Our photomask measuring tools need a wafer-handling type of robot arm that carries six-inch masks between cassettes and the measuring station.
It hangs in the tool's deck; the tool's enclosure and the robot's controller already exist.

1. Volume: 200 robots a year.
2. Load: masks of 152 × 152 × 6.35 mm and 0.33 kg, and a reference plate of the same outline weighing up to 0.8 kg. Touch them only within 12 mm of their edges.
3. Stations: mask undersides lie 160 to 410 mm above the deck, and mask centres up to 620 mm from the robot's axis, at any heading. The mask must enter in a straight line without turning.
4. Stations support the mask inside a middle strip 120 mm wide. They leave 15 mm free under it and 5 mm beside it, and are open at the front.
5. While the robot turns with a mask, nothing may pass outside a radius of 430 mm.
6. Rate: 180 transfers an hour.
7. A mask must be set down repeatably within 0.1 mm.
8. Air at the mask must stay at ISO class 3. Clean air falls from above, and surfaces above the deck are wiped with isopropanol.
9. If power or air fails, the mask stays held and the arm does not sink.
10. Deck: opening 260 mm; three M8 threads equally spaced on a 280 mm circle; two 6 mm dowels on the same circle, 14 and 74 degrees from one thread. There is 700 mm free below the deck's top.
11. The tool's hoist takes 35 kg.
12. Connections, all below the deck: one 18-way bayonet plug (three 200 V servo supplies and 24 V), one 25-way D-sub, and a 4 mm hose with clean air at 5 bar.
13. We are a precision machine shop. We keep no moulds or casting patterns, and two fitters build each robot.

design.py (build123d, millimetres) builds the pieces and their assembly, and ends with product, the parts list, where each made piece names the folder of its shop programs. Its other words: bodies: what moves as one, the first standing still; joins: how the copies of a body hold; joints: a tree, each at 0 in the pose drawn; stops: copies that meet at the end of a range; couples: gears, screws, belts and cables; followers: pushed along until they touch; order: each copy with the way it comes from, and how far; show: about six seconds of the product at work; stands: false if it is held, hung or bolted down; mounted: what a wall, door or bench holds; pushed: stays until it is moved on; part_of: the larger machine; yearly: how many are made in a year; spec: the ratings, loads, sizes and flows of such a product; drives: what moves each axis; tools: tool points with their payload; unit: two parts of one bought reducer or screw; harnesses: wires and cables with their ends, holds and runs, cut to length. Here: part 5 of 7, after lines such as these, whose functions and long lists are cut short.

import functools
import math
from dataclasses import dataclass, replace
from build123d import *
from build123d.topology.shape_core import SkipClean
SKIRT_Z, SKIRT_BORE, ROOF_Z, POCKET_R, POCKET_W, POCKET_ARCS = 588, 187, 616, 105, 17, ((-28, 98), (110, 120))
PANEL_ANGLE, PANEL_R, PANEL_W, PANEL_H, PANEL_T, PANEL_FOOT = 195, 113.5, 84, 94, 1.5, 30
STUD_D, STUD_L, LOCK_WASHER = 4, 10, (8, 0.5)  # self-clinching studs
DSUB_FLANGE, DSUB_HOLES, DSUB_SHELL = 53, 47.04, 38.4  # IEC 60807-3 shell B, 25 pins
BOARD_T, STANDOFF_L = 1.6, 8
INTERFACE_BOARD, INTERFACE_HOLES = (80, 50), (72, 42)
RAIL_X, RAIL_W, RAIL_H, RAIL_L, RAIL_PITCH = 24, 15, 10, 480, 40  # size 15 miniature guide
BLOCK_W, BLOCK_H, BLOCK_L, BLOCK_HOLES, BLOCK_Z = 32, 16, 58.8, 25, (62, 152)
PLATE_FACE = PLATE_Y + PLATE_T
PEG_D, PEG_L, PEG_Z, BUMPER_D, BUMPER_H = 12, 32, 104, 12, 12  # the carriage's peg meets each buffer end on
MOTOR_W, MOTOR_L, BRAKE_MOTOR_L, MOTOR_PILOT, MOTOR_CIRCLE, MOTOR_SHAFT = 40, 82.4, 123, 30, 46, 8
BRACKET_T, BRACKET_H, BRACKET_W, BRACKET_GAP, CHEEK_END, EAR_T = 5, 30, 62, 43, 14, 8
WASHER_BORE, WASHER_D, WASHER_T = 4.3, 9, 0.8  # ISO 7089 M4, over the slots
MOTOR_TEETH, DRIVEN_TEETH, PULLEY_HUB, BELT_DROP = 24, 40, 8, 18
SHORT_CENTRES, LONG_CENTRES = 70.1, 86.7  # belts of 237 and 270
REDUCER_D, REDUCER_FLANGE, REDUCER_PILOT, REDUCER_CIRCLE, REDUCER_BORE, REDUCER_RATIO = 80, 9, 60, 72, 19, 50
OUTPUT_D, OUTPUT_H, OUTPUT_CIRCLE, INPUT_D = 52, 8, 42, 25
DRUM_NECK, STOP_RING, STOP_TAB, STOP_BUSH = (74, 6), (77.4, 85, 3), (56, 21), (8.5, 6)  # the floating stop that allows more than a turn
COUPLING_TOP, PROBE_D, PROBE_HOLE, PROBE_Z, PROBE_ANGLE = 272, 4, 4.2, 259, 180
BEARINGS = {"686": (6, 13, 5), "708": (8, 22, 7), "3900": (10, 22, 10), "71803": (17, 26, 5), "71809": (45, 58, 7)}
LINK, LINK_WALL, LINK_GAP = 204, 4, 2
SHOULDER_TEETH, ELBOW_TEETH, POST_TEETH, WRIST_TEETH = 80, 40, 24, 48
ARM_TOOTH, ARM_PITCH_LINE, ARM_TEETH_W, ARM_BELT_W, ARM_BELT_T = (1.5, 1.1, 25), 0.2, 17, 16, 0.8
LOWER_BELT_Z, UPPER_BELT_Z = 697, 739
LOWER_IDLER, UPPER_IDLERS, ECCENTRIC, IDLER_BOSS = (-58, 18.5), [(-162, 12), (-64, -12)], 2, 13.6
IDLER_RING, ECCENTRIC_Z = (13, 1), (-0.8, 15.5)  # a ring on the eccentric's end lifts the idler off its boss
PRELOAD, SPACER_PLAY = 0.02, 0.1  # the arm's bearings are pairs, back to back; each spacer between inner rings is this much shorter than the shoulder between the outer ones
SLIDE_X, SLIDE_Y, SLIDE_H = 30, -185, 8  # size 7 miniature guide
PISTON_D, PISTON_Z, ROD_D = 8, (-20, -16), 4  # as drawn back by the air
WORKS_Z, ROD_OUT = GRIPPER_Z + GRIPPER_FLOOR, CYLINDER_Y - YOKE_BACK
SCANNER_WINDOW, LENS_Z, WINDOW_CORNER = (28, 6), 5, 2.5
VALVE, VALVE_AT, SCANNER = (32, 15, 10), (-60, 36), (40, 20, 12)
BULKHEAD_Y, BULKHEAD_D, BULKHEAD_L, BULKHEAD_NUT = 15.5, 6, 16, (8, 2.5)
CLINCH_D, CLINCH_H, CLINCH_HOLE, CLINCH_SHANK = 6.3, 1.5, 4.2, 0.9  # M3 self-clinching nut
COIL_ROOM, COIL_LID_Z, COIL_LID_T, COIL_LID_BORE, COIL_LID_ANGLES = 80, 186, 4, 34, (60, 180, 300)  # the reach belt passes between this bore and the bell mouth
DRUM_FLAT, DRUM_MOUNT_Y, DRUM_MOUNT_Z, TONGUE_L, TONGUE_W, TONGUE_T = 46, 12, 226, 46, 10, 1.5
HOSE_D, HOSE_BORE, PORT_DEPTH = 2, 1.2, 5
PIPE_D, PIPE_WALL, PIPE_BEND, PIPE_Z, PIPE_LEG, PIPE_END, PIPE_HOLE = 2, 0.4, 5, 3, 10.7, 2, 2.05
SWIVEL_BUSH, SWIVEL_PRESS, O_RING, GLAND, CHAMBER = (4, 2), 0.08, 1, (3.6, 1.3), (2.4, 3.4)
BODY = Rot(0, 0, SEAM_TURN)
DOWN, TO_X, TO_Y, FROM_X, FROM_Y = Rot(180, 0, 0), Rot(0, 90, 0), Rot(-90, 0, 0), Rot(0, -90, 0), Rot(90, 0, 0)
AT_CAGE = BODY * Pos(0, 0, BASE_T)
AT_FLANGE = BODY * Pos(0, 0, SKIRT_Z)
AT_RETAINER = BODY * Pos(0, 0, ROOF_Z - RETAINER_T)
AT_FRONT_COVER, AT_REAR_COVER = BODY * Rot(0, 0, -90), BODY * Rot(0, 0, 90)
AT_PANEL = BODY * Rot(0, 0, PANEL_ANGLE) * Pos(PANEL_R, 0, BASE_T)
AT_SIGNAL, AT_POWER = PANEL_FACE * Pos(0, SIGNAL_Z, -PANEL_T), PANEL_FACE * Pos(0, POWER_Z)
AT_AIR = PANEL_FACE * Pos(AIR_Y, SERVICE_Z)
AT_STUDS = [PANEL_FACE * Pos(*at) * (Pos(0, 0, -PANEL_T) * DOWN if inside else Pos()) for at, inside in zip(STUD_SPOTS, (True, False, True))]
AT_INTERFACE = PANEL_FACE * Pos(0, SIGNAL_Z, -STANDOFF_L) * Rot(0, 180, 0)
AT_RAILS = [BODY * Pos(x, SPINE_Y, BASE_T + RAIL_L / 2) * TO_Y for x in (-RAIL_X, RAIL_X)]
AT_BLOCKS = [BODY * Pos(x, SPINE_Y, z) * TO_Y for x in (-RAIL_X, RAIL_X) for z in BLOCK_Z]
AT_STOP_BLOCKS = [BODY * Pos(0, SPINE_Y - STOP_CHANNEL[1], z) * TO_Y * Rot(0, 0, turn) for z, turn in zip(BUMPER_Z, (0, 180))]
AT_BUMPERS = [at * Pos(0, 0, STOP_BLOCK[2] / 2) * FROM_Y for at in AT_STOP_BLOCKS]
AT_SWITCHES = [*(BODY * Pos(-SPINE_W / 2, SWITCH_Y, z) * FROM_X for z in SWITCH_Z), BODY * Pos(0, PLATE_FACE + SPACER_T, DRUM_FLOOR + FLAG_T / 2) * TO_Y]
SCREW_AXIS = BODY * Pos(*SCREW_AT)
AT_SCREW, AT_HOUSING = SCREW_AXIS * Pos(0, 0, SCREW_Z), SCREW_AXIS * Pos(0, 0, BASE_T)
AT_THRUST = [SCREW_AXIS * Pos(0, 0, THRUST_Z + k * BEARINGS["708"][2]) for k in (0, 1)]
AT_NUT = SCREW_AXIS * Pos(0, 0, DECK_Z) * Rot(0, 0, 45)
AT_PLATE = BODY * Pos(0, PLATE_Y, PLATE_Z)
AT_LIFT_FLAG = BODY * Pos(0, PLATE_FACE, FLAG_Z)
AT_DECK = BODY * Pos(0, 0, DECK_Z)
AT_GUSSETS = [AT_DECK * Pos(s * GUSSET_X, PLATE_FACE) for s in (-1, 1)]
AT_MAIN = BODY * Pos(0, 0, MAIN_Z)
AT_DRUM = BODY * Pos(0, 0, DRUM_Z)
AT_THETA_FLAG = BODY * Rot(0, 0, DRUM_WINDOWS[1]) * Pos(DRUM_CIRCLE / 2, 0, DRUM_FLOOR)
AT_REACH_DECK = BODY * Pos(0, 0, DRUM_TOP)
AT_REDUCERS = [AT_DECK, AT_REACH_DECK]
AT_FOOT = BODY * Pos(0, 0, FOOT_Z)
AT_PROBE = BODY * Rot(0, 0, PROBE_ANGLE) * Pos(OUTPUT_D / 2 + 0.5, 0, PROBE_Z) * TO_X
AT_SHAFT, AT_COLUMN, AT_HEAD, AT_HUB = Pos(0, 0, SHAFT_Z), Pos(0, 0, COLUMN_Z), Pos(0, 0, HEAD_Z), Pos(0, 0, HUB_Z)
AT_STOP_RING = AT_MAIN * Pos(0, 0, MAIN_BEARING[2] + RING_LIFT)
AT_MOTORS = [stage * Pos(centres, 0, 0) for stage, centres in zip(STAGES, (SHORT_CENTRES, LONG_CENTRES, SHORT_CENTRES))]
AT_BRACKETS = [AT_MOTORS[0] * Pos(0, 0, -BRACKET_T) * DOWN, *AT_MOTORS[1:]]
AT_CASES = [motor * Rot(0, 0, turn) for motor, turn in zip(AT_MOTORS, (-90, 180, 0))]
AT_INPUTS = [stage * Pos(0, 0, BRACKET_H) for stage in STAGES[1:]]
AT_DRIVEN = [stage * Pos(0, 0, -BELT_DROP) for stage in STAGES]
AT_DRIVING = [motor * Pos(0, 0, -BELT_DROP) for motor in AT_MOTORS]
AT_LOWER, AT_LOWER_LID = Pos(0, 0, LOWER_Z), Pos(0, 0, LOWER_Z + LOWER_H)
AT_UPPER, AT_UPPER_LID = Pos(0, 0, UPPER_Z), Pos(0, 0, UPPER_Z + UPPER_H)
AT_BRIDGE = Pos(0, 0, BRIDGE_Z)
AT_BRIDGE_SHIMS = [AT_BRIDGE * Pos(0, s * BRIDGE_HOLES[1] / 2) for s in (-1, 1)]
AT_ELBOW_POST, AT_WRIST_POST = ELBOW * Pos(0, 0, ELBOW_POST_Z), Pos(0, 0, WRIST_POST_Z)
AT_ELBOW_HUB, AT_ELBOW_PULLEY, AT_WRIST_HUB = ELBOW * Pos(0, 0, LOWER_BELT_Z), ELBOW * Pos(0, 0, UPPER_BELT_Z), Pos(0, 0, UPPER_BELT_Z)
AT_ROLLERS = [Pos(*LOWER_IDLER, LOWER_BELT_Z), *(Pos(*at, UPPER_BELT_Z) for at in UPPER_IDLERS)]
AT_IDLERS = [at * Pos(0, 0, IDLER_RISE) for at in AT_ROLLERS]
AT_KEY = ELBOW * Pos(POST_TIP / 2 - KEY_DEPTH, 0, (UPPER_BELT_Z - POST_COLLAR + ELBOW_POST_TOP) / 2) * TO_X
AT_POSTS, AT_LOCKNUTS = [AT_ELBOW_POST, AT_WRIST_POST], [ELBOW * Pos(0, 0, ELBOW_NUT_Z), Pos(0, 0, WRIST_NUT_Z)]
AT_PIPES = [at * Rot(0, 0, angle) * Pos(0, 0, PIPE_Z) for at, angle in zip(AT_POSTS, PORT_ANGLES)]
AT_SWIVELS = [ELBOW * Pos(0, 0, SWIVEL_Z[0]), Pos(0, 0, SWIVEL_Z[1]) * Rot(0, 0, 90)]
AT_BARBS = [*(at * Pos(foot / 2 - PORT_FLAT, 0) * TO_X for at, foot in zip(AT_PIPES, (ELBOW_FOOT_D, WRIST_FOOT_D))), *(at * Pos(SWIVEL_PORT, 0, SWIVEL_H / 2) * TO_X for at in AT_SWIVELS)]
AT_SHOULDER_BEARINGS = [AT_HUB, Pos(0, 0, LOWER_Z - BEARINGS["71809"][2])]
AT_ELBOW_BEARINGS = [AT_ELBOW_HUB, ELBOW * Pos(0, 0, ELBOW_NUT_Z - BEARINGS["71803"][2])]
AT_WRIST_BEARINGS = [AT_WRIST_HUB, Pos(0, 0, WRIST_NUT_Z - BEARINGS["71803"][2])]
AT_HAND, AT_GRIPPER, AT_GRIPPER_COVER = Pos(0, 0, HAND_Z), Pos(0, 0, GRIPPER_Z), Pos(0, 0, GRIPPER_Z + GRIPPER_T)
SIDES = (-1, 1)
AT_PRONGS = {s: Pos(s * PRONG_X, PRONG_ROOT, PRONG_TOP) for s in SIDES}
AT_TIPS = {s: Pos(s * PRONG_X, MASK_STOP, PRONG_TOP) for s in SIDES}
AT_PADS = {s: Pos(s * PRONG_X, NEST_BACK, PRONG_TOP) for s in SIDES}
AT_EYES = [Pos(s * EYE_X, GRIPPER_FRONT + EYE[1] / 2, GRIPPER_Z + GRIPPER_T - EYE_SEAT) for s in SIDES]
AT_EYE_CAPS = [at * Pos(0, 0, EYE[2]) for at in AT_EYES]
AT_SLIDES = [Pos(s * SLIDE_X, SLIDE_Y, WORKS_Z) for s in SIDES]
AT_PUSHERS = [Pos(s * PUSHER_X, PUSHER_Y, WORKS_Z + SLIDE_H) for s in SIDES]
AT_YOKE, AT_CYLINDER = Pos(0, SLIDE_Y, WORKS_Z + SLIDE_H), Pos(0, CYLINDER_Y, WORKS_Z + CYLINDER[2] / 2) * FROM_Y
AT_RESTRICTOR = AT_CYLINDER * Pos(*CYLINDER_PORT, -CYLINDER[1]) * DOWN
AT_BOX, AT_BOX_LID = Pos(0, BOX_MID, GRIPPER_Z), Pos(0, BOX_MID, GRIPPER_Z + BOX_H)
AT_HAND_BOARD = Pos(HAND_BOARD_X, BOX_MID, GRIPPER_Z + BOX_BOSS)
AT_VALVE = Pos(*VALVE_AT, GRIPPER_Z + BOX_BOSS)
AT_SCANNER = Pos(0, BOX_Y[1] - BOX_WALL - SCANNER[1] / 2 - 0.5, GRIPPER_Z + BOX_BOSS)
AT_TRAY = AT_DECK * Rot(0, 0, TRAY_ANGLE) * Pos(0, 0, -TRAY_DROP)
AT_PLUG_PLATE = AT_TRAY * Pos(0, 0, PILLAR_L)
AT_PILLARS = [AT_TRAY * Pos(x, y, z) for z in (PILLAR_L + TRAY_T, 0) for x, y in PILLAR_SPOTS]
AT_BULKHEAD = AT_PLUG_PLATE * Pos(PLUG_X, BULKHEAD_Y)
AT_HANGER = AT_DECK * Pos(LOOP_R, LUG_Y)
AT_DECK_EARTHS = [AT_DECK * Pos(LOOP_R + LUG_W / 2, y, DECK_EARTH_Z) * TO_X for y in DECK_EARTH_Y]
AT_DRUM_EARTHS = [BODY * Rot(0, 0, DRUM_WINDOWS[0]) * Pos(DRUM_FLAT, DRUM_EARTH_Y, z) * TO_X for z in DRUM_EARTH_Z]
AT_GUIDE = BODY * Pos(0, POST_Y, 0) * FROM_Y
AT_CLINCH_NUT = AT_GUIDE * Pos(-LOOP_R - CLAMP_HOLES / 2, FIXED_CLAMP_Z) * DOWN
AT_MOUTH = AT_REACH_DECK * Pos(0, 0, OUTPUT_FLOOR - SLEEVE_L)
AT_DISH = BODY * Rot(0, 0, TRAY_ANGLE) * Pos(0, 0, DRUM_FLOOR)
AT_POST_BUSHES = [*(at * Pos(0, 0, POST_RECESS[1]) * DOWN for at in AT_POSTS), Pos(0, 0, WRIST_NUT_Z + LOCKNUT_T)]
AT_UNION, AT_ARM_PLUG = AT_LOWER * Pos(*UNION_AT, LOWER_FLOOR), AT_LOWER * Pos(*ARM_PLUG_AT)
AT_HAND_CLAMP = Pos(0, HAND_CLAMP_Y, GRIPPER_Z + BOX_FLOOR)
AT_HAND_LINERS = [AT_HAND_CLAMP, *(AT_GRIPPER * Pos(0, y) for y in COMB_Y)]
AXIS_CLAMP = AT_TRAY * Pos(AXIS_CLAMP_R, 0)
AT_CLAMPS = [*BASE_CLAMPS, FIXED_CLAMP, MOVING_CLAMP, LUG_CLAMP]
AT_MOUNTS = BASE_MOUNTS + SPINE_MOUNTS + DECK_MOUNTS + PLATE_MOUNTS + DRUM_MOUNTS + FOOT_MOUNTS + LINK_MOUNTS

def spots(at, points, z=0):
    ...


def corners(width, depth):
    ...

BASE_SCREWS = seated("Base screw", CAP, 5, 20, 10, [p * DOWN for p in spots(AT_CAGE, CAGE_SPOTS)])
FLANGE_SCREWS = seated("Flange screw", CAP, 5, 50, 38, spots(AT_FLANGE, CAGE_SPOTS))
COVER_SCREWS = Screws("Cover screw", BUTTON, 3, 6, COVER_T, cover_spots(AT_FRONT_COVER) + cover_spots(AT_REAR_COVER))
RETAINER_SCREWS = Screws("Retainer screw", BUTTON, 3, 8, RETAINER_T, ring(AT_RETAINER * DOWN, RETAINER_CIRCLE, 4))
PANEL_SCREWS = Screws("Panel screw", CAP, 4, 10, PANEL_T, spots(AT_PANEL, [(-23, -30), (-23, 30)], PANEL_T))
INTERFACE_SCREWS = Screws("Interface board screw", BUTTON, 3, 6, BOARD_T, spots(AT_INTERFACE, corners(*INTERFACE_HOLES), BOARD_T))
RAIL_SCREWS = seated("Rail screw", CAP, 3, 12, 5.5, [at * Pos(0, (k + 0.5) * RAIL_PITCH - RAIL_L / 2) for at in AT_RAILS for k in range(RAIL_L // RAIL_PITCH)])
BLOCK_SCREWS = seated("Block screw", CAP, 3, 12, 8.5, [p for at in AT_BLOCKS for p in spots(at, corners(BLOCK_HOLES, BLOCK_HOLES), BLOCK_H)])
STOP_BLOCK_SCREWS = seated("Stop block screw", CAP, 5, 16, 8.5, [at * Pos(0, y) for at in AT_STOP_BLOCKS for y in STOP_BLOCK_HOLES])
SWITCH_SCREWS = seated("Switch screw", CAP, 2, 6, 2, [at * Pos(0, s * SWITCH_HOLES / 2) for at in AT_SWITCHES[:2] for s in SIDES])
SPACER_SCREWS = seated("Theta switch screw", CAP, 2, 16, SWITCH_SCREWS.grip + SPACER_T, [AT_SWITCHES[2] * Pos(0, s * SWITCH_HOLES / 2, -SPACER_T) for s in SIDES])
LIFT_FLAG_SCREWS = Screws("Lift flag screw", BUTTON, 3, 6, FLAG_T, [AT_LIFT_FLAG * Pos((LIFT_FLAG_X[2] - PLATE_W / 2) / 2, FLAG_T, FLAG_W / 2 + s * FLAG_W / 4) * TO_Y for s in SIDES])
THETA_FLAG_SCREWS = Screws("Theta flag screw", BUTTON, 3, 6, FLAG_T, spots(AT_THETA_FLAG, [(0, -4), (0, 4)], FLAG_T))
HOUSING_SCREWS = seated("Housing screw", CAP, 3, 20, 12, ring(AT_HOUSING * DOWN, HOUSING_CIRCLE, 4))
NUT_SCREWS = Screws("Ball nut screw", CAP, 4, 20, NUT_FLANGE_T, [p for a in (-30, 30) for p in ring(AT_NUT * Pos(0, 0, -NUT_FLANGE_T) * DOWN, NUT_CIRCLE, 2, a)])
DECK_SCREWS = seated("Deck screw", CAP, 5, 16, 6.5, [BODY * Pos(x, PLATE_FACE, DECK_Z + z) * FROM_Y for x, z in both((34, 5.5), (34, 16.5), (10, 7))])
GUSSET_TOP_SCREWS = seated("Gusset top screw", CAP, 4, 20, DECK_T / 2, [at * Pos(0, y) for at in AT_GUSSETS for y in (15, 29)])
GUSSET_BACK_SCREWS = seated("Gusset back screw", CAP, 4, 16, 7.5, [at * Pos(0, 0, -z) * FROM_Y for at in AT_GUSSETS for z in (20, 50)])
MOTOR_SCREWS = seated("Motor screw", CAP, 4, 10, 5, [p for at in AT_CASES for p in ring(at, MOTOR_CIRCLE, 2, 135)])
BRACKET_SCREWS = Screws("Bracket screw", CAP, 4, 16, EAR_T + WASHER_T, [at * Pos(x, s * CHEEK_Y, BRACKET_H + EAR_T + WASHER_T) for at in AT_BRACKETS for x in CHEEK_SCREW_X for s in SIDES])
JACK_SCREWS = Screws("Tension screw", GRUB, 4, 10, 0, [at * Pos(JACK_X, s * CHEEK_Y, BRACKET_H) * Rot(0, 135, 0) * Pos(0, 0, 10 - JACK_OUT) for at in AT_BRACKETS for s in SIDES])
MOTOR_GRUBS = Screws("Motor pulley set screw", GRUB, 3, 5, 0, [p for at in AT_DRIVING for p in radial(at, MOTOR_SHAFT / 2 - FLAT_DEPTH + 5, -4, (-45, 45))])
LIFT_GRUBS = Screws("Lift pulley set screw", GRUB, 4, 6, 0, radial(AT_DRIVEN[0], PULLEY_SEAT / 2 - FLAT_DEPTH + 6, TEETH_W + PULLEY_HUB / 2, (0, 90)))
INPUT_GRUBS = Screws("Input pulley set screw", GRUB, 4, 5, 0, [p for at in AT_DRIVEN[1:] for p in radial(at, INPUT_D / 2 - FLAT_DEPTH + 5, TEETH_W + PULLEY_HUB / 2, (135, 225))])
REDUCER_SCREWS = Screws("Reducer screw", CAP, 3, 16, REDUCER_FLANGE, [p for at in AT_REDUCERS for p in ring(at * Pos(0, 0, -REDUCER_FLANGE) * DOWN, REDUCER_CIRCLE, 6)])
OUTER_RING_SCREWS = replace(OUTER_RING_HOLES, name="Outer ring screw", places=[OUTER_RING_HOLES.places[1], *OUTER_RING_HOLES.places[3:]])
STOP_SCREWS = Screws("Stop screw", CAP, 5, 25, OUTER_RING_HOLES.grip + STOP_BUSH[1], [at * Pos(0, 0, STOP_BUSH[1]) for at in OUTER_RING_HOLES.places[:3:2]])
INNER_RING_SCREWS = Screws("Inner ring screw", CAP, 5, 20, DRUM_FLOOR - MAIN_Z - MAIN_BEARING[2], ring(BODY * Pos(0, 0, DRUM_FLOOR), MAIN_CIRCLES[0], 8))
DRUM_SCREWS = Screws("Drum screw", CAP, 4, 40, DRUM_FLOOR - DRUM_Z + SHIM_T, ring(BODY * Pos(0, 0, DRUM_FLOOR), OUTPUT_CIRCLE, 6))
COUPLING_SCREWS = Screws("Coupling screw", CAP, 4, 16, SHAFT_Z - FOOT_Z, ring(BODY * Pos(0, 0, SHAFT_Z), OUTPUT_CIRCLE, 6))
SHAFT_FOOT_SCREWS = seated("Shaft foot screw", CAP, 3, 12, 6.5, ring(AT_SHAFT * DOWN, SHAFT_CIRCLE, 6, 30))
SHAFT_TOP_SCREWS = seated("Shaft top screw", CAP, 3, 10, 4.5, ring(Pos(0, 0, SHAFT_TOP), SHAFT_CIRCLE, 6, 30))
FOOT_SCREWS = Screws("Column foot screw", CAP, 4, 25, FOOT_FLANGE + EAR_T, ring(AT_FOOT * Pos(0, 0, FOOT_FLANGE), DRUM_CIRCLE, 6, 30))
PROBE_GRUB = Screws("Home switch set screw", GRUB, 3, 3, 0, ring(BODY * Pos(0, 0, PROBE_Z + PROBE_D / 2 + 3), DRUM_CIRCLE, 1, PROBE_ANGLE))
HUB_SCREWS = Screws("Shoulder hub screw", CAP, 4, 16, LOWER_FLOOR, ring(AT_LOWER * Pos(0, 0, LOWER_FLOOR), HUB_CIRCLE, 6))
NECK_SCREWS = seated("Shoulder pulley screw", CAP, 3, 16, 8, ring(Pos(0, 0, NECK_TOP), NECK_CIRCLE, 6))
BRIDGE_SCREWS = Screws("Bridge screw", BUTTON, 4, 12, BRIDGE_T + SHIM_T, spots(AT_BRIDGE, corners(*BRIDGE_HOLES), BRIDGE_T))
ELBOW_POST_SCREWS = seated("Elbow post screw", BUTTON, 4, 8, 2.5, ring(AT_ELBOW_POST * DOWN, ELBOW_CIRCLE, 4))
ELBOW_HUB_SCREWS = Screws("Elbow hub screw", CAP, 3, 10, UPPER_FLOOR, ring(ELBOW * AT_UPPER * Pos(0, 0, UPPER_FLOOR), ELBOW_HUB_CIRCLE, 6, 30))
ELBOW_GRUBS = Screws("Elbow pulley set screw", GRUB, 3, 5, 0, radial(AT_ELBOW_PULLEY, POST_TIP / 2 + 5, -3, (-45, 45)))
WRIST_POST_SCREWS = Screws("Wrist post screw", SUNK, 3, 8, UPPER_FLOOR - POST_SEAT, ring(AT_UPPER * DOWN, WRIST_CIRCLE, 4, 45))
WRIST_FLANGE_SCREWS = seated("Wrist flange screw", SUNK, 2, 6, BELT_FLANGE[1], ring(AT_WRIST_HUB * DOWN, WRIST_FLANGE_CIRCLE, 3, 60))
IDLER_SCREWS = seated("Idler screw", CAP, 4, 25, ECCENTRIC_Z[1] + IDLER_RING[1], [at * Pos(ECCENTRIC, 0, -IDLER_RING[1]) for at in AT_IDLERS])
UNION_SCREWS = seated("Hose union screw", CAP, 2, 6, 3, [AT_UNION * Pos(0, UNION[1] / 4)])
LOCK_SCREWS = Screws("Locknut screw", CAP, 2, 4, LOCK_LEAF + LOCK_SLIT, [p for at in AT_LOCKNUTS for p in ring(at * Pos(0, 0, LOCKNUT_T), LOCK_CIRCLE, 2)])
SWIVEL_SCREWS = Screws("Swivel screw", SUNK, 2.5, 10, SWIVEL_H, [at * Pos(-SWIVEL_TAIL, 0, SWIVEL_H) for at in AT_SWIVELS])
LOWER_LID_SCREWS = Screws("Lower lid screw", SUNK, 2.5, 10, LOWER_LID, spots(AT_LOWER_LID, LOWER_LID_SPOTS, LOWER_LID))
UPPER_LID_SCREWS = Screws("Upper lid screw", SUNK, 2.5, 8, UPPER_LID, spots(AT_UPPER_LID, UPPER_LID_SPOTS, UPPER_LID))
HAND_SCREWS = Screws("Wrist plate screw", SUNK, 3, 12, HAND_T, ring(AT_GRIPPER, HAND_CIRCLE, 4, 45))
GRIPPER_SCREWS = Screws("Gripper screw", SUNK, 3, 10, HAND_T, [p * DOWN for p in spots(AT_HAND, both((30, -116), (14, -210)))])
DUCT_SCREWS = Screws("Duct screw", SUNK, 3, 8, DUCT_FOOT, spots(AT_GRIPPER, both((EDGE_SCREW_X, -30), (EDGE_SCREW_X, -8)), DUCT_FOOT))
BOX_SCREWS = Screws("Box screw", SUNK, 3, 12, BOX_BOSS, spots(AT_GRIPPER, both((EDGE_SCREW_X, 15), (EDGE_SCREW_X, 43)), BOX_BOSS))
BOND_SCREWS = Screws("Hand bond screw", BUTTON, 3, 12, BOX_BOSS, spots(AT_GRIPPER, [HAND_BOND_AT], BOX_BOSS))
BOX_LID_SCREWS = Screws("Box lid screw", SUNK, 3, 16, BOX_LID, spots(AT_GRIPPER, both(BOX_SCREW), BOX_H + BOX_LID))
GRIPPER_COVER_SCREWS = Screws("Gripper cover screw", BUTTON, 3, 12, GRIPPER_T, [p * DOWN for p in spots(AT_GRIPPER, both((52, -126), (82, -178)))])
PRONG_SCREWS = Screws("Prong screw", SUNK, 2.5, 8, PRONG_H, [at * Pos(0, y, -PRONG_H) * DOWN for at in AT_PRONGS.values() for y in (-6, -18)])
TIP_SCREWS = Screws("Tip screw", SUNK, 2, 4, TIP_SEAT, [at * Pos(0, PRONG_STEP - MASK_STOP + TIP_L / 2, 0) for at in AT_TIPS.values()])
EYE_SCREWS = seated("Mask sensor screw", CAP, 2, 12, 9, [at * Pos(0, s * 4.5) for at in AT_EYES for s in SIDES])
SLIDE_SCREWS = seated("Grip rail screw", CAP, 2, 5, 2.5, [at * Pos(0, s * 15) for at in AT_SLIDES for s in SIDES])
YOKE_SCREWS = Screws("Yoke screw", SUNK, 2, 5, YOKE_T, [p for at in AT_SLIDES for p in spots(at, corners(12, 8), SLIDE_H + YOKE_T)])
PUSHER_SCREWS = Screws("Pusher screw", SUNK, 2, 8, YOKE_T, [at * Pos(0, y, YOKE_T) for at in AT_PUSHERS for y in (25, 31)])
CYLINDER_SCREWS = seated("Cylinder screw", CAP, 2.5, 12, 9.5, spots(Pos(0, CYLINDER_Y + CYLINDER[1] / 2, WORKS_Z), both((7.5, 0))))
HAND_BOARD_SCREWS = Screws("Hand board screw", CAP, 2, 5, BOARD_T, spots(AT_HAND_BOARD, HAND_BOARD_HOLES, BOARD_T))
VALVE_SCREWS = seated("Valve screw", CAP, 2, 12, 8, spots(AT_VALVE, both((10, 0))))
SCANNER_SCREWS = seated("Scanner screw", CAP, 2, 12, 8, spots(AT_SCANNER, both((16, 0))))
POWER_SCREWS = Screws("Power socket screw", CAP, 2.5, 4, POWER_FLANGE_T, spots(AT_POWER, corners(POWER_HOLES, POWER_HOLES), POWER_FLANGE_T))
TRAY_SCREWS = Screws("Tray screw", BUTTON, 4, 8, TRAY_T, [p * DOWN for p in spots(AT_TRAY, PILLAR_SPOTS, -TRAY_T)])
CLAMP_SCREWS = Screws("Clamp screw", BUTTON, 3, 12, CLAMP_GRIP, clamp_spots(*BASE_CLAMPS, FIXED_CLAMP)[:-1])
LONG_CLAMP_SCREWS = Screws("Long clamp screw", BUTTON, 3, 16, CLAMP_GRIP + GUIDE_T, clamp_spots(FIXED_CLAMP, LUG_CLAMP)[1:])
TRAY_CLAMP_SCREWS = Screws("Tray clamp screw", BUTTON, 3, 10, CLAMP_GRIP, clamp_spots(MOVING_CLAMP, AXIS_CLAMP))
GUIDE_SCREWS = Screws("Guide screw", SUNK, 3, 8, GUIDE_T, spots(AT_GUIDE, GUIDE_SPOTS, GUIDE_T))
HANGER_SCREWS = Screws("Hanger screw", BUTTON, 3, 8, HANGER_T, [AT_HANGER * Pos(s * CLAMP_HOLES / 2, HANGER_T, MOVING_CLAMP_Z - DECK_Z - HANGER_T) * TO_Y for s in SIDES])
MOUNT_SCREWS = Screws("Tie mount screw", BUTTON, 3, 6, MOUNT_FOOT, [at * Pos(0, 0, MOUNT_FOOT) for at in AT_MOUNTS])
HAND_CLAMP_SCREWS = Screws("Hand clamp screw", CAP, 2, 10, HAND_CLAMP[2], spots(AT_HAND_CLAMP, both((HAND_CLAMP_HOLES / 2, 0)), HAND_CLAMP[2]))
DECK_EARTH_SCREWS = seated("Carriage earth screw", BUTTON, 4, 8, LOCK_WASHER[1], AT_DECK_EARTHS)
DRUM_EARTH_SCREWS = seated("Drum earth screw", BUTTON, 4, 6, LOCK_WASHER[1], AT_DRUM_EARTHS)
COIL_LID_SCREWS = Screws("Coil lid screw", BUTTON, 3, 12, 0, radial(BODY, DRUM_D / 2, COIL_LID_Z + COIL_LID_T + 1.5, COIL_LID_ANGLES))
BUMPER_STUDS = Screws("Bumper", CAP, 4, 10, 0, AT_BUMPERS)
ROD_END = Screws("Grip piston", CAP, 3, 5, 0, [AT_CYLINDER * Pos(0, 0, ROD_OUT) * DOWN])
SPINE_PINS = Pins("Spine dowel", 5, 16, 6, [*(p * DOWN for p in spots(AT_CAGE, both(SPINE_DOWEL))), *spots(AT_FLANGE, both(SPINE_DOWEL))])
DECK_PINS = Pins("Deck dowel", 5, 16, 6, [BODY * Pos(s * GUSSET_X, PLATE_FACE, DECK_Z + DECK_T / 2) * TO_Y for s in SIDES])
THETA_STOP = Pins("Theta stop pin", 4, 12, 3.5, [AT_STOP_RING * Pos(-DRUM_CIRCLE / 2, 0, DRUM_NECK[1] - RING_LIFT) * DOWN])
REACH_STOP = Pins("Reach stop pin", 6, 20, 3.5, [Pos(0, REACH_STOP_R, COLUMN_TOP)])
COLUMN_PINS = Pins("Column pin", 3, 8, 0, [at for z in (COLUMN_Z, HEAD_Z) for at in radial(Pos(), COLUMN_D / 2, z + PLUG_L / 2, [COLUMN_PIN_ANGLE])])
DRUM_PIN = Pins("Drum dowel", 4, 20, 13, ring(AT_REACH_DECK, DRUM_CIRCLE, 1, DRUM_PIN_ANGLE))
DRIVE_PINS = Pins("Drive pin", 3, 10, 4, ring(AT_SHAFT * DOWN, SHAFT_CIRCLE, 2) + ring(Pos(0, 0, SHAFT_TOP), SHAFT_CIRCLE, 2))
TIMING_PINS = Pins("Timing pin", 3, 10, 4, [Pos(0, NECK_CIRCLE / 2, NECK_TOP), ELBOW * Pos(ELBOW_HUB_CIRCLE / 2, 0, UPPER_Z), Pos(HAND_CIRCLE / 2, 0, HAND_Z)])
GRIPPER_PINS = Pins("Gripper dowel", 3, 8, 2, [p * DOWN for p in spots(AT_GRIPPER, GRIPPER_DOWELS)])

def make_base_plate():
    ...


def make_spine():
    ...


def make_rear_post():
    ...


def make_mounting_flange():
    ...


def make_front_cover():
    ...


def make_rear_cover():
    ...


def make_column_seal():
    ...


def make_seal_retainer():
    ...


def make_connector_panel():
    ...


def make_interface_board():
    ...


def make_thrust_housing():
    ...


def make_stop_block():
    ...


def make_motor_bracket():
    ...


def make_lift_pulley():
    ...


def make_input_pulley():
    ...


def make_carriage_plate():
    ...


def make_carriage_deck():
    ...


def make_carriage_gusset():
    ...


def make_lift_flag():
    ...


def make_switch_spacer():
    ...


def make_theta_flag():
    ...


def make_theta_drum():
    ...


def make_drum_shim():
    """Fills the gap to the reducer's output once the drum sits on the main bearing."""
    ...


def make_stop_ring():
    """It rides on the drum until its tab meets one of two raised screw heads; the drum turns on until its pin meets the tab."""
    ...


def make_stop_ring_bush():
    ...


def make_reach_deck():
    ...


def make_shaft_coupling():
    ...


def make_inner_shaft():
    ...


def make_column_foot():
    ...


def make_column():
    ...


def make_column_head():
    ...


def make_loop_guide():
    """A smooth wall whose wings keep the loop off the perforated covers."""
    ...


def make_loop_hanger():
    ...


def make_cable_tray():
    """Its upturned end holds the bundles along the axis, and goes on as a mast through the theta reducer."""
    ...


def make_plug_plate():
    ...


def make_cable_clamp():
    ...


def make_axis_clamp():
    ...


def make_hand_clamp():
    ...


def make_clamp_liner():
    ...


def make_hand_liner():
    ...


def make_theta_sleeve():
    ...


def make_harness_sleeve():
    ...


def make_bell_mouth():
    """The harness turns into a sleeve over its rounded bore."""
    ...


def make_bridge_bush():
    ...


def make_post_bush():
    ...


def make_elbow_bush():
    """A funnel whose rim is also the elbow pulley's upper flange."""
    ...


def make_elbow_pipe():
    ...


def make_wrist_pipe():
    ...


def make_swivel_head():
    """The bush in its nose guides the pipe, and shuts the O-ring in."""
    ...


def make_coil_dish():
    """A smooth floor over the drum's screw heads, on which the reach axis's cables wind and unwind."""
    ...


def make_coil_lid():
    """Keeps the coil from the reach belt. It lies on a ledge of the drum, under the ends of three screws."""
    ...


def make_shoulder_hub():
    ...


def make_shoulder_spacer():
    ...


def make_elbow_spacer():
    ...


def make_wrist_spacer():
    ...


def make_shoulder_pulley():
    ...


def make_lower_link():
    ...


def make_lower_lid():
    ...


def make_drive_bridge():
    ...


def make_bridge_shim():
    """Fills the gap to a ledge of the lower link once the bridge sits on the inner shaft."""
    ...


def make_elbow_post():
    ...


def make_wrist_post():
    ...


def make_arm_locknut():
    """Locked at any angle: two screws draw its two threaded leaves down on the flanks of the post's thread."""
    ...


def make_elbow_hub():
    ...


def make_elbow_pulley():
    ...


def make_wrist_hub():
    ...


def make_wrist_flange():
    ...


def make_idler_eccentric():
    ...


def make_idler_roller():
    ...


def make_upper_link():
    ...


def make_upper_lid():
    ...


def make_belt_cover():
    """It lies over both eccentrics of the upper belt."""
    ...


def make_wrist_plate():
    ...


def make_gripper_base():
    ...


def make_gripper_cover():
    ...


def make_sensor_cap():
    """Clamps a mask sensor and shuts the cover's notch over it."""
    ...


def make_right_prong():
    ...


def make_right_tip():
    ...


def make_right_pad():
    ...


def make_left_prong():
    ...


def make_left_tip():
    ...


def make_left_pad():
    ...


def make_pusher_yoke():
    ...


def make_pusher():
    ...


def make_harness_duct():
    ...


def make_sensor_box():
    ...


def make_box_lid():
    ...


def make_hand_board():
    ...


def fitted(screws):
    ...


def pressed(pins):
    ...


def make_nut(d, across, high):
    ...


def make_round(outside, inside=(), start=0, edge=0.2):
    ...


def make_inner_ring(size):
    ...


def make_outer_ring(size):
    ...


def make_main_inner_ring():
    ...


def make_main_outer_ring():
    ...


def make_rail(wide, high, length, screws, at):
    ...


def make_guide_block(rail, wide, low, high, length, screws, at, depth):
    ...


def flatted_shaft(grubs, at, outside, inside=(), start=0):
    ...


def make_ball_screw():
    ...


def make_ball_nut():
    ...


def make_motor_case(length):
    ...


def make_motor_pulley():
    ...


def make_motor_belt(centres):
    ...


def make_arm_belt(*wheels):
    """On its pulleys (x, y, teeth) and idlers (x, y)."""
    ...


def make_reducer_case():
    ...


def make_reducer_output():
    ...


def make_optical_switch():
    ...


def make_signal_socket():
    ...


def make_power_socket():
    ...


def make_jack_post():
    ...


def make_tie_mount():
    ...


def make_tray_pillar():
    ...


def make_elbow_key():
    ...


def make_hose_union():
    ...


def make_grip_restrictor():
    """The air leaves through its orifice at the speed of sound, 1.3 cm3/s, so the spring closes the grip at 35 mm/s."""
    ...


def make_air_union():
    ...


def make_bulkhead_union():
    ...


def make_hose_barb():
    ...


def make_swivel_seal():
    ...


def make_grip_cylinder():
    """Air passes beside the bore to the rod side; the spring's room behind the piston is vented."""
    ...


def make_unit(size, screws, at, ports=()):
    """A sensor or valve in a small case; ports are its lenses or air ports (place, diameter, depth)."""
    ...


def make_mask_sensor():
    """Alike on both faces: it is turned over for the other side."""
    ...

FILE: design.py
def make_grip_valve():
    """Outlet and supply in front; the exhaust, at its end, blows into the box and so down the arm."""
    hoses = [(Pos(x, -VALVE[1] / 2, VALVE[2] / 2) * FROM_Y, HOSE_D, PORT_DEPTH) for x in (-4, 4)]
    return make_unit(VALVE, VALVE_SCREWS, AT_VALVE, [*hoses, (Pos(-VALVE[0] / 2, 0, VALVE[2] / 2) * FROM_X, HOSE_D, 3)])


if __name__ == "__main__":
    bracket, input_pulley, locknut, eccentric, pusher = make_motor_bracket(), make_input_pulley(), make_arm_locknut(), make_idler_eccentric(), make_pusher()
    rail = make_rail(RAIL_W, RAIL_H, RAIL_L, RAIL_SCREWS, AT_RAILS[0])

    guide_block = make_guide_block((RAIL_W, RAIL_H), BLOCK_W, 4, BLOCK_H, BLOCK_L, BLOCK_SCREWS, AT_BLOCKS[0], 4.5)
    grip_rail = make_rail(7, 4.8, 40, SLIDE_SCREWS, AT_SLIDES[0])
    grip_block = make_guide_block((7, 4.8), 17, 1.5, SLIDE_H, 22.5, YOKE_SCREWS, AT_SLIDES[0], 2.6)
    motor, motor_shaft, motor_pulley = make_motor_case(MOTOR_L), flatted_shaft(MOTOR_GRUBS, AT_MOTORS[0], [(MOTOR_SHAFT, 44.95)], start=-25), make_motor_pulley()
    reducer_case, reducer_output = make_reducer_case(), make_reducer_output()
    reducer_input = flatted_shaft(INPUT_GRUBS, AT_INPUTS[0], [(INPUT_D, -0.05)], [(REDUCER_BORE, -0.05)], start=-BRACKET_H - BELT_DROP)
    short_belt = make_motor_belt(SHORT_CENTRES)
    switch, jack_post, post_bush = make_optical_switch(), make_jack_post(), make_post_bush()
    stop_block, bumper = make_stop_block(), make_round([(BUMPER_STUDS.d, 0), (BUMPER_D, BUMPER_H)], start=-BUMPER_STUDS.length)
    earth_stud, earth_nut = make_round([(STUD_D, STUD_L)], edge=0), make_nut(STUD_D, 7, 3.2)
    lock_washer = make_round([LOCK_WASHER], [(WASHER_BORE, LOCK_WASHER[1])], edge=0)
    idler_ring = make_round([(IDLER_RING[0], 0)], [(BEARINGS["3900"][0] + SPACER_PLAY, 0)], start=-IDLER_RING[1], edge=0)
    washer, bridge_shim = make_round([(WASHER_D, WASHER_T)], [(WASHER_BORE, WASHER_T)], edge=0), make_bridge_shim()
    standoff = make_round([(CLINCH_HOLE, STANDOFF_L)], [(3, STANDOFF_L)], edge=0)
    stop_bush, gusset = make_round([(STOP_BUSH[0], 0)], [(5.3, 0)], start=-STOP_BUSH[1]), make_carriage_gusset()
    cable_clamp, tie_mount, pillar = make_cable_clamp(), make_tie_mount(), make_tray_pillar()
    mask_sensor, sensor_cap = make_mask_sensor(), make_sensor_cap()
    clamp_liner, hand_liner, roller = make_clamp_liner(), make_hand_liner(), make_idler_roller()
    swivel_head, swivel_seal, barb = make_swivel_head(), make_swivel_seal(), make_hose_barb()
    swivel_bush = make_round([(SWIVEL_BUSH[0], 0)], [(PIPE_HOLE, 0)], start=-SWIVEL_BUSH[1])
    assembly = Compound(children=[
        BODY * make_base_plate(),  # Base plate-1
        AT_CAGE * make_spine(),  # Spine-1
        AT_CAGE * make_rear_post(),  # Rear post-1
        AT_FLANGE * make_mounting_flange(),  # Mounting flange-1
        AT_FRONT_COVER * make_front_cover(),  # Front cover-1
        AT_REAR_COVER * make_rear_cover(),  # Rear cover-1
        Pos(0, 0, ROOF_Z) * make_column_seal(),  # Column seal-1
        AT_RETAINER * make_seal_retainer(),  # Seal retainer-1
        AT_PANEL * make_connector_panel(),  # Connector panel-1
        AT_INTERFACE * make_interface_board(),  # Interface board-1
        *[p * standoff for p in spots(AT_INTERFACE, corners(*INTERFACE_HOLES), -STANDOFF_L)],  # Standoff
        AT_SIGNAL * make_signal_socket(),  # Signal socket-1
        AT_POWER * make_power_socket(),  # Power socket-1
        *[AT_SIGNAL * Pos(s * DSUB_HOLES / 2, 0, PANEL_T) * jack_post for s in SIDES],  # Jack post
        AT_AIR * make_air_union(),  # Air union-1
        AT_AIR * Pos(0, 0, -PANEL_T) * DOWN * make_nut(8, 10, 3),  # Air union nut-1
        *[at * Pos(0, 0, -PANEL_T) * earth_stud for at in AT_STUDS],  # Earth stud
        *[at * lock_washer for at in AT_STUDS + AT_DECK_EARTHS + AT_DRUM_EARTHS],  # Earth washer
        *[at * Pos(0, 0, LOCK_WASHER[1]) * earth_nut for at in AT_STUDS],  # Earth nut
        *[at * rail for at in AT_RAILS],  # Lift rail
        *[at * guide_block for at in AT_BLOCKS],  # Lift block
        *[at * stop_block for at in AT_STOP_BLOCKS],  # Stop block
        *[at * bumper for at in AT_BUMPERS],  # Bumper
        *[at * switch for at in AT_SWITCHES],  # Optical switch
        AT_SWITCHES[2] * make_switch_spacer(),  # Switch spacer-1
        AT_SCREW * make_ball_screw(),  # Ball screw-1
        AT_NUT * make_ball_nut(),  # Ball nut-1
        AT_HOUSING * make_thrust_housing(),  # Thrust housing-1
        *[at * make_inner_ring("708") for at in AT_THRUST],  # Thrust bearing inner
        *[at * make_outer_ring("708") for at in AT_THRUST],  # Thrust bearing outer
        AT_THRUST[0] * DOWN * make_round([(12, 1), (14, 6.5)], [(8, 6.5)]),  # Screw locknut-1
        SCREW_AXIS * Pos(0, 0, SKIRT_Z) * make_inner_ring("686"),  # Top bearing inner-1
        SCREW_AXIS * Pos(0, 0, SKIRT_Z) * make_outer_ring("686"),  # Top bearing outer-1
        AT_DRIVEN[0] * make_lift_pulley(),  # Lift pulley-1
        *[at * bracket for at in AT_BRACKETS],  # Motor bracket
        AT_CASES[0] * make_motor_case(BRAKE_MOTOR_L),  # Lift motor case-1
        AT_MOTORS[0] * motor_shaft,  # Lift motor shaft-1
        AT_CASES[1] * motor,  # Theta motor case-1
        AT_MOTORS[1] * motor_shaft,  # Theta motor shaft-1
        AT_CASES[2] * motor,  # Reach motor case-1
        AT_MOTORS[2] * motor_shaft,  # Reach motor shaft-1
        *[at * motor_pulley for at in AT_DRIVING],  # Motor pulley
        AT_DRIVEN[0] * short_belt,  # Lift belt-1
        AT_DRIVEN[1] * make_motor_belt(LONG_CENTRES),  # Theta belt-1
        AT_DRIVEN[2] * short_belt,  # Reach belt-1
        AT_PLATE * make_carriage_plate(),  # Carriage plate-1
        AT_DECK * make_carriage_deck(),  # Carriage deck-1
        *[at * gusset for at in AT_GUSSETS],  # Carriage gusset
        BODY * Pos(0, PLATE_FACE - 1, PEG_Z) * FROM_Y * make_round([(PEG_D, PEG_L)], edge=0.1 * PEG_D),  # Stop peg-1
        AT_LIFT_FLAG * make_lift_flag(),  # Lift flag-1
        *[at * reducer_case for at in AT_REDUCERS],  # Reducer case
        *[at * reducer_output for at in AT_REDUCERS],  # Reducer output
        *[at * reducer_input for at in AT_INPUTS],  # Reducer input
        *[at * input_pulley for at in AT_DRIVEN[1:]],  # Input pulley
        AT_MAIN * make_main_inner_ring(),  # Main bearing inner-1
        AT_MAIN * make_main_outer_ring(),  # Main bearing outer-1
        AT_DRUM * make_theta_drum(),  # Theta drum-1
        AT_DRUM * make_drum_shim(),  # Drum shim-1
        AT_THETA_FLAG * make_theta_flag(),  # Theta flag-1
        AT_STOP_RING * make_stop_ring(),  # Stop ring-1
        AT_STOP_RING * make_stop_ring_bush(),  # Stop ring bush-1
        *[at * stop_bush for at in STOP_SCREWS.places],  # Stop bush
        AT_REACH_DECK * make_reach_deck(),  # Reach deck-1
        AT_FOOT * make_shaft_coupling(),  # Shaft coupling-1
        AT_SHAFT * make_inner_shaft(),  # Inner shaft-1
        AT_FOOT * make_column_foot(),  # Column foot-1
        AT_PROBE * make_round([(PROBE_D, 25)]),  # Reach home switch-1
        AT_COLUMN * make_column(),  # Column-1
        AT_HEAD * make_column_head(),  # Column head-1
        AT_HUB * make_shoulder_hub(),  # Shoulder hub-1
        *[at * make_inner_ring("71809") for at in AT_SHOULDER_BEARINGS],  # Shoulder bearing inner
        *[at * make_outer_ring("71809") for at in AT_SHOULDER_BEARINGS],  # Shoulder bearing outer
        AT_HUB * make_shoulder_spacer(),  # Shoulder spacer-1
        AT_LOWER * make_lower_link(),  # Lower link-1
        AT_LOWER * make_shoulder_pulley(),  # Shoulder pulley-1
        AT_BRIDGE * make_drive_bridge(),  # Drive bridge-1
        *[at * bridge_shim for at in AT_BRIDGE_SHIMS],  # Bridge shim
        AT_ELBOW_POST * make_elbow_post(),  # Elbow post-1
        AT_ELBOW_HUB * make_elbow_hub(),  # Elbow hub-1
        *[at * make_inner_ring("71803") for at in AT_ELBOW_BEARINGS],  # Elbow bearing inner
        *[at * make_outer_ring("71803") for at in AT_ELBOW_BEARINGS],  # Elbow bearing outer
        AT_ELBOW_HUB * make_elbow_spacer(),  # Elbow spacer-1
        *[at * locknut for at in AT_LOCKNUTS],  # Arm locknut
        *[at * eccentric for at in AT_IDLERS],  # Idler eccentric
        *[at * idler_ring for at in AT_IDLERS],  # Idler ring
        *[at * make_inner_ring("3900") for at in AT_IDLERS],  # Idler inner
        *[at * make_outer_ring("3900") for at in AT_IDLERS],  # Idler outer
        *[at * roller for at in AT_ROLLERS],  # Idler roller
        Pos(0, 0, LOWER_BELT_Z) * make_arm_belt((0, 0, SHOULDER_TEETH), LOWER_IDLER, (-LINK, 0, ELBOW_TEETH)),  # Lower belt-1
        AT_LOWER_LID * make_lower_lid(),  # Lower lid-1
        AT_UPPER * make_upper_link(),  # Upper link-1
        AT_ELBOW_PULLEY * make_elbow_pulley(),  # Elbow pulley-1
        AT_KEY * make_elbow_key(),  # Elbow key-1
        AT_WRIST_POST * make_wrist_post(),  # Wrist post-1
        AT_WRIST_HUB * make_wrist_hub(),  # Wrist hub-1
        AT_WRIST_HUB * make_wrist_flange(),  # Wrist flange-1
        *[at * make_inner_ring("71803") for at in AT_WRIST_BEARINGS],  # Wrist bearing inner
        *[at * make_outer_ring("71803") for at in AT_WRIST_BEARINGS],  # Wrist bearing outer
        AT_WRIST_HUB * make_wrist_spacer(),  # Wrist spacer-1
        Pos(0, 0, UPPER_BELT_Z) * make_arm_belt((0, 0, WRIST_TEETH), UPPER_IDLERS[0], (-LINK, 0, POST_TEETH), UPPER_IDLERS[1]),  # Upper belt-1
        AT_UPPER_LID * make_upper_lid(),  # Upper lid-1
        AT_UPPER_LID * make_belt_cover(),  # Belt cover-1
        AT_HAND * make_wrist_plate(),  # Wrist plate-1
        AT_GRIPPER * make_gripper_base(),  # Gripper base-1
        AT_GRIPPER_COVER * make_gripper_cover(),  # Gripper cover-1
        AT_PRONGS[-1] * make_left_prong(),  # Left prong-1
        AT_PRONGS[1] * make_right_prong(),  # Right prong-1
        AT_TIPS[-1] * make_left_tip(),  # Left tip-1
        AT_TIPS[1] * make_right_tip(),  # Right tip-1
        AT_PADS[-1] * make_left_pad(),  # Left pad-1
        AT_PADS[1] * make_right_pad(),  # Right pad-1
        *[at * mask_sensor for at in (AT_EYES[0], AT_EYE_CAPS[1] * Rot(0, 180, 0))],  # Mask sensor
        *[at * sensor_cap for at in AT_EYE_CAPS],  # Sensor cap
        *[at * grip_rail for at in AT_SLIDES],  # Grip rail
        *[at * grip_block for at in AT_SLIDES],  # Grip block
        AT_YOKE * make_pusher_yoke(),  # Pusher yoke-1
        *[at * pusher for at in AT_PUSHERS],  # Pusher
        AT_CYLINDER * make_grip_cylinder(),  # Grip cylinder-1
        AT_CYLINDER * make_round([(PISTON_D - 0.1, PISTON_Z[1]), (ROD_D, ROD_OUT), (ROD_END.d, ROD_OUT + ROD_END.length)], start=PISTON_Z[0]),  # Grip piston-1
        AT_RESTRICTOR * make_grip_restrictor(),  # Grip restrictor-1
        AT_GRIPPER * make_harness_duct(),  # Harness duct-1
        AT_BOX * make_sensor_box(),  # Sensor box-1
        AT_BOX_LID * make_box_lid(),  # Box lid-1
        AT_HAND_BOARD * make_hand_board(),  # Hand board-1
        AT_VALVE * make_grip_valve(),  # Grip valve-1
        AT_SCANNER * make_unit(SCANNER, SCANNER_SCREWS, AT_SCANNER, [(Pos(x, SCANNER[1] / 2, LENS_Z) * TO_Y, 5, 0.5) for x in (-9, 9)]),  # Slot scanner-1
        AT_TRAY * make_cable_tray(),  # Cable tray-1
        AT_GUIDE * make_loop_guide(),  # Loop guide-1
        AT_HANGER * make_loop_hanger(),  # Loop hanger-1
        AT_CLINCH_NUT * make_round([(CLINCH_HOLE, 0), (CLINCH_D, CLINCH_H)], [(CLAMP_SCREWS.d, CLINCH_H)], start=-CLINCH_SHANK, edge=0),  # Clinch nut-1
        *[at * pillar for at in AT_PILLARS],  # Tray pillar
        AT_PLUG_PLATE * make_plug_plate(),  # Plug plate-1
        AT_BULKHEAD * make_bulkhead_union(),  # Bulkhead union-1
        AT_BULKHEAD * DOWN * make_nut(BULKHEAD_D, *BULKHEAD_NUT),  # Bulkhead nut-1
        *[at * cable_clamp for at in AT_CLAMPS],  # Cable clamp
        AXIS_CLAMP * make_axis_clamp(),  # Axis clamp-1
        *[at * clamp_liner for at in (*AT_CLAMPS, AXIS_CLAMP)],  # Clamp liner
        *[at * tie_mount for at in AT_MOUNTS],  # Tie mount
        AT_DECK * make_theta_sleeve(),  # Theta sleeve-1
        AT_REACH_DECK * make_harness_sleeve(),  # Harness sleeve-1
        AT_MOUTH * make_bell_mouth(),  # Bell mouth-1
        AT_BRIDGE * Pos(0, 0, TONGUE_T) * make_bridge_bush(),  # Bridge bush-1
        AT_ELBOW_PULLEY * Pos(0, 0, ARM_TEETH_W) * make_elbow_bush(),  # Elbow bush-1
        AT_DISH * make_coil_dish(),  # Coil dish-1
        Pos(0, 0, COIL_LID_Z) * make_coil_lid(),  # Coil lid-1
        AT_UNION * make_hose_union(),  # Hose union-1
        *[at * post_bush for at in AT_POST_BUSHES],  # Post bush
        AT_HAND_CLAMP * make_hand_clamp(),  # Hand clamp-1
        *[at * hand_liner for at in AT_HAND_LINERS],  # Hand liner
        AT_PIPES[0] * make_elbow_pipe(),  # Elbow pipe-1
        AT_PIPES[1] * make_wrist_pipe(),  # Wrist pipe-1
        *[at * swivel_head for at in AT_SWIVELS],  # Swivel head
        *[at * swivel_bush for at in AT_SWIVELS],  # Swivel bush
        *[at * Pos(0, 0, O_RING / 2) * swivel_seal for at in AT_SWIVELS],  # Swivel seal
        *[at * barb for at in AT_BARBS],  # Hose barb
        *pressed(SPINE_PINS),  # Spine dowel
        *pressed(DECK_PINS),  # Deck dowel
        *pressed(THETA_STOP),  # Theta stop pin
        *pressed(REACH_STOP),  # Reach stop pin
        *pressed(COLUMN_PINS),  # Column pin
        *pressed(DRUM_PIN),  # Drum dowel
        *pressed(DRIVE_PINS),  # Drive pin
        *pressed(TIMING_PINS),  # Timing pin
        *pressed(GRIPPER_PINS),  # Gripper dowel
        *fitted(BASE_SCREWS),  # Base screw
        *fitted(FLANGE_SCREWS),  # Flange screw
        *fitted(COVER_SCREWS),  # Cover screw
        *fitted(RETAINER_SCREWS),  # Retainer screw
        *fitted(PANEL_SCREWS),  # Panel screw
        *fitted(INTERFACE_SCREWS),  # Interface board screw
        *fitted(RAIL_SCREWS),  # Rail screw
        *fitted(BLOCK_SCREWS),  # Block screw
        *fitted(STOP_BLOCK_SCREWS),  # Stop block screw
        *fitted(SWITCH_SCREWS),  # Switch screw
        *fitted(SPACER_SCREWS),  # Theta switch screw
        *fitted(PROBE_GRUB),  # Home switch set screw
        *fitted(LIFT_FLAG_SCREWS),  # Lift flag screw
        *fitted(THETA_FLAG_SCREWS),  # Theta flag screw
        *fitted(HOUSING_SCREWS),  # Housing screw
        *fitted(NUT_SCREWS),  # Ball nut screw
        *fitted(DECK_SCREWS),  # Deck screw
        *fitted(GUSSET_TOP_SCREWS),  # Gusset top screw
        *fitted(GUSSET_BACK_SCREWS),  # Gusset back screw
        *fitted(MOTOR_SCREWS),  # Motor screw
        *fitted(BRACKET_SCREWS),  # Bracket screw
        *[at * DOWN * washer for at in BRACKET_SCREWS.places],  # Bracket washer
        *fitted(JACK_SCREWS),  # Tension screw
        *fitted(MOTOR_GRUBS),  # Motor pulley set screw
        *fitted(LIFT_GRUBS),  # Lift pulley set screw
        *fitted(INPUT_GRUBS),  # Input pulley set screw
        *fitted(REDUCER_SCREWS),  # Reducer screw
        *fitted(OUTER_RING_SCREWS),  # Outer ring screw
        *fitted(STOP_SCREWS),  # Stop screw
        *fitted(INNER_RING_SCREWS),  # Inner ring screw
        *fitted(DRUM_SCREWS),  # Drum screw
        *fitted(COUPLING_SCREWS),  # Coupling screw
        *fitted(SHAFT_FOOT_SCREWS),  # Shaft foot screw
        *fitted(SHAFT_TOP_SCREWS),  # Shaft top screw
        *fitted(FOOT_SCREWS),  # Column foot screw

        *fitted(HUB_SCREWS),  # Shoulder hub screw
        *fitted(NECK_SCREWS),  # Shoulder pulley screw
        *fitted(BRIDGE_SCREWS),  # Bridge screw
        *fitted(ELBOW_POST_SCREWS),  # Elbow post screw
        *fitted(ELBOW_HUB_SCREWS),  # Elbow hub screw
        *fitted(ELBOW_GRUBS),  # Elbow pulley set screw
        *fitted(WRIST_POST_SCREWS),  # Wrist post screw
        *fitted(WRIST_FLANGE_SCREWS),  # Wrist flange screw
        *fitted(IDLER_SCREWS),  # Idler screw
        *fitted(UNION_SCREWS),  # Hose union screw
        *fitted(LOWER_LID_SCREWS),  # Lower lid screw
        *fitted(UPPER_LID_SCREWS),  # Upper lid screw
        *fitted(HAND_SCREWS),  # Wrist plate screw
        *fitted(GRIPPER_SCREWS),  # Gripper screw
        *fitted(DUCT_SCREWS),  # Duct screw
        *fitted(BOX_SCREWS),  # Box screw
        *fitted(BOND_SCREWS),  # Hand bond screw
        *fitted(BOX_LID_SCREWS),  # Box lid screw
        *fitted(GRIPPER_COVER_SCREWS),  # Gripper cover screw
        *fitted(PRONG_SCREWS),  # Prong screw
        *fitted(TIP_SCREWS),  # Tip screw
        *fitted(EYE_SCREWS),  # Mask sensor screw
        *fitted(SLIDE_SCREWS),  # Grip rail screw
        *fitted(YOKE_SCREWS),  # Yoke screw
        *fitted(PUSHER_SCREWS),  # Pusher screw
        *fitted(CYLINDER_SCREWS),  # Cylinder screw
        *fitted(HAND_BOARD_SCREWS),  # Hand board screw
        *fitted(VALVE_SCREWS),  # Valve screw
        *fitted(SCANNER_SCREWS),  # Scanner screw
        *fitted(POWER_SCREWS),  # Power socket screw
        *fitted(TRAY_SCREWS),  # Tray screw
        *fitted(CLAMP_SCREWS),  # Clamp screw
        *fitted(GUIDE_SCREWS),  # Guide screw
        *fitted(LONG_CLAMP_SCREWS),  # Long clamp screw
        *fitted(HANGER_SCREWS),  # Hanger screw
        *fitted(TRAY_CLAMP_SCREWS),  # Tray clamp screw
        *fitted(MOUNT_SCREWS),  # Tie mount screw
        *fitted(HAND_CLAMP_SCREWS),  # Hand clamp screw
        *fitted(LOCK_SCREWS),  # Locknut screw
        *fitted(SWIVEL_SCREWS),  # Swivel screw
        *fitted(DECK_EARTH_SCREWS),  # Carriage earth screw
        *fitted(DRUM_EARTH_SCREWS),  # Drum earth screw
        *fitted(COIL_LID_SCREWS),  # Coil lid screw
    ])

# ---- Product
ALU, PROFILE, STAINLESS, FREE_STAINLESS = "aluminium 6061-T6", "aluminium 6063-T6", "stainless steel 304", "stainless steel 303"
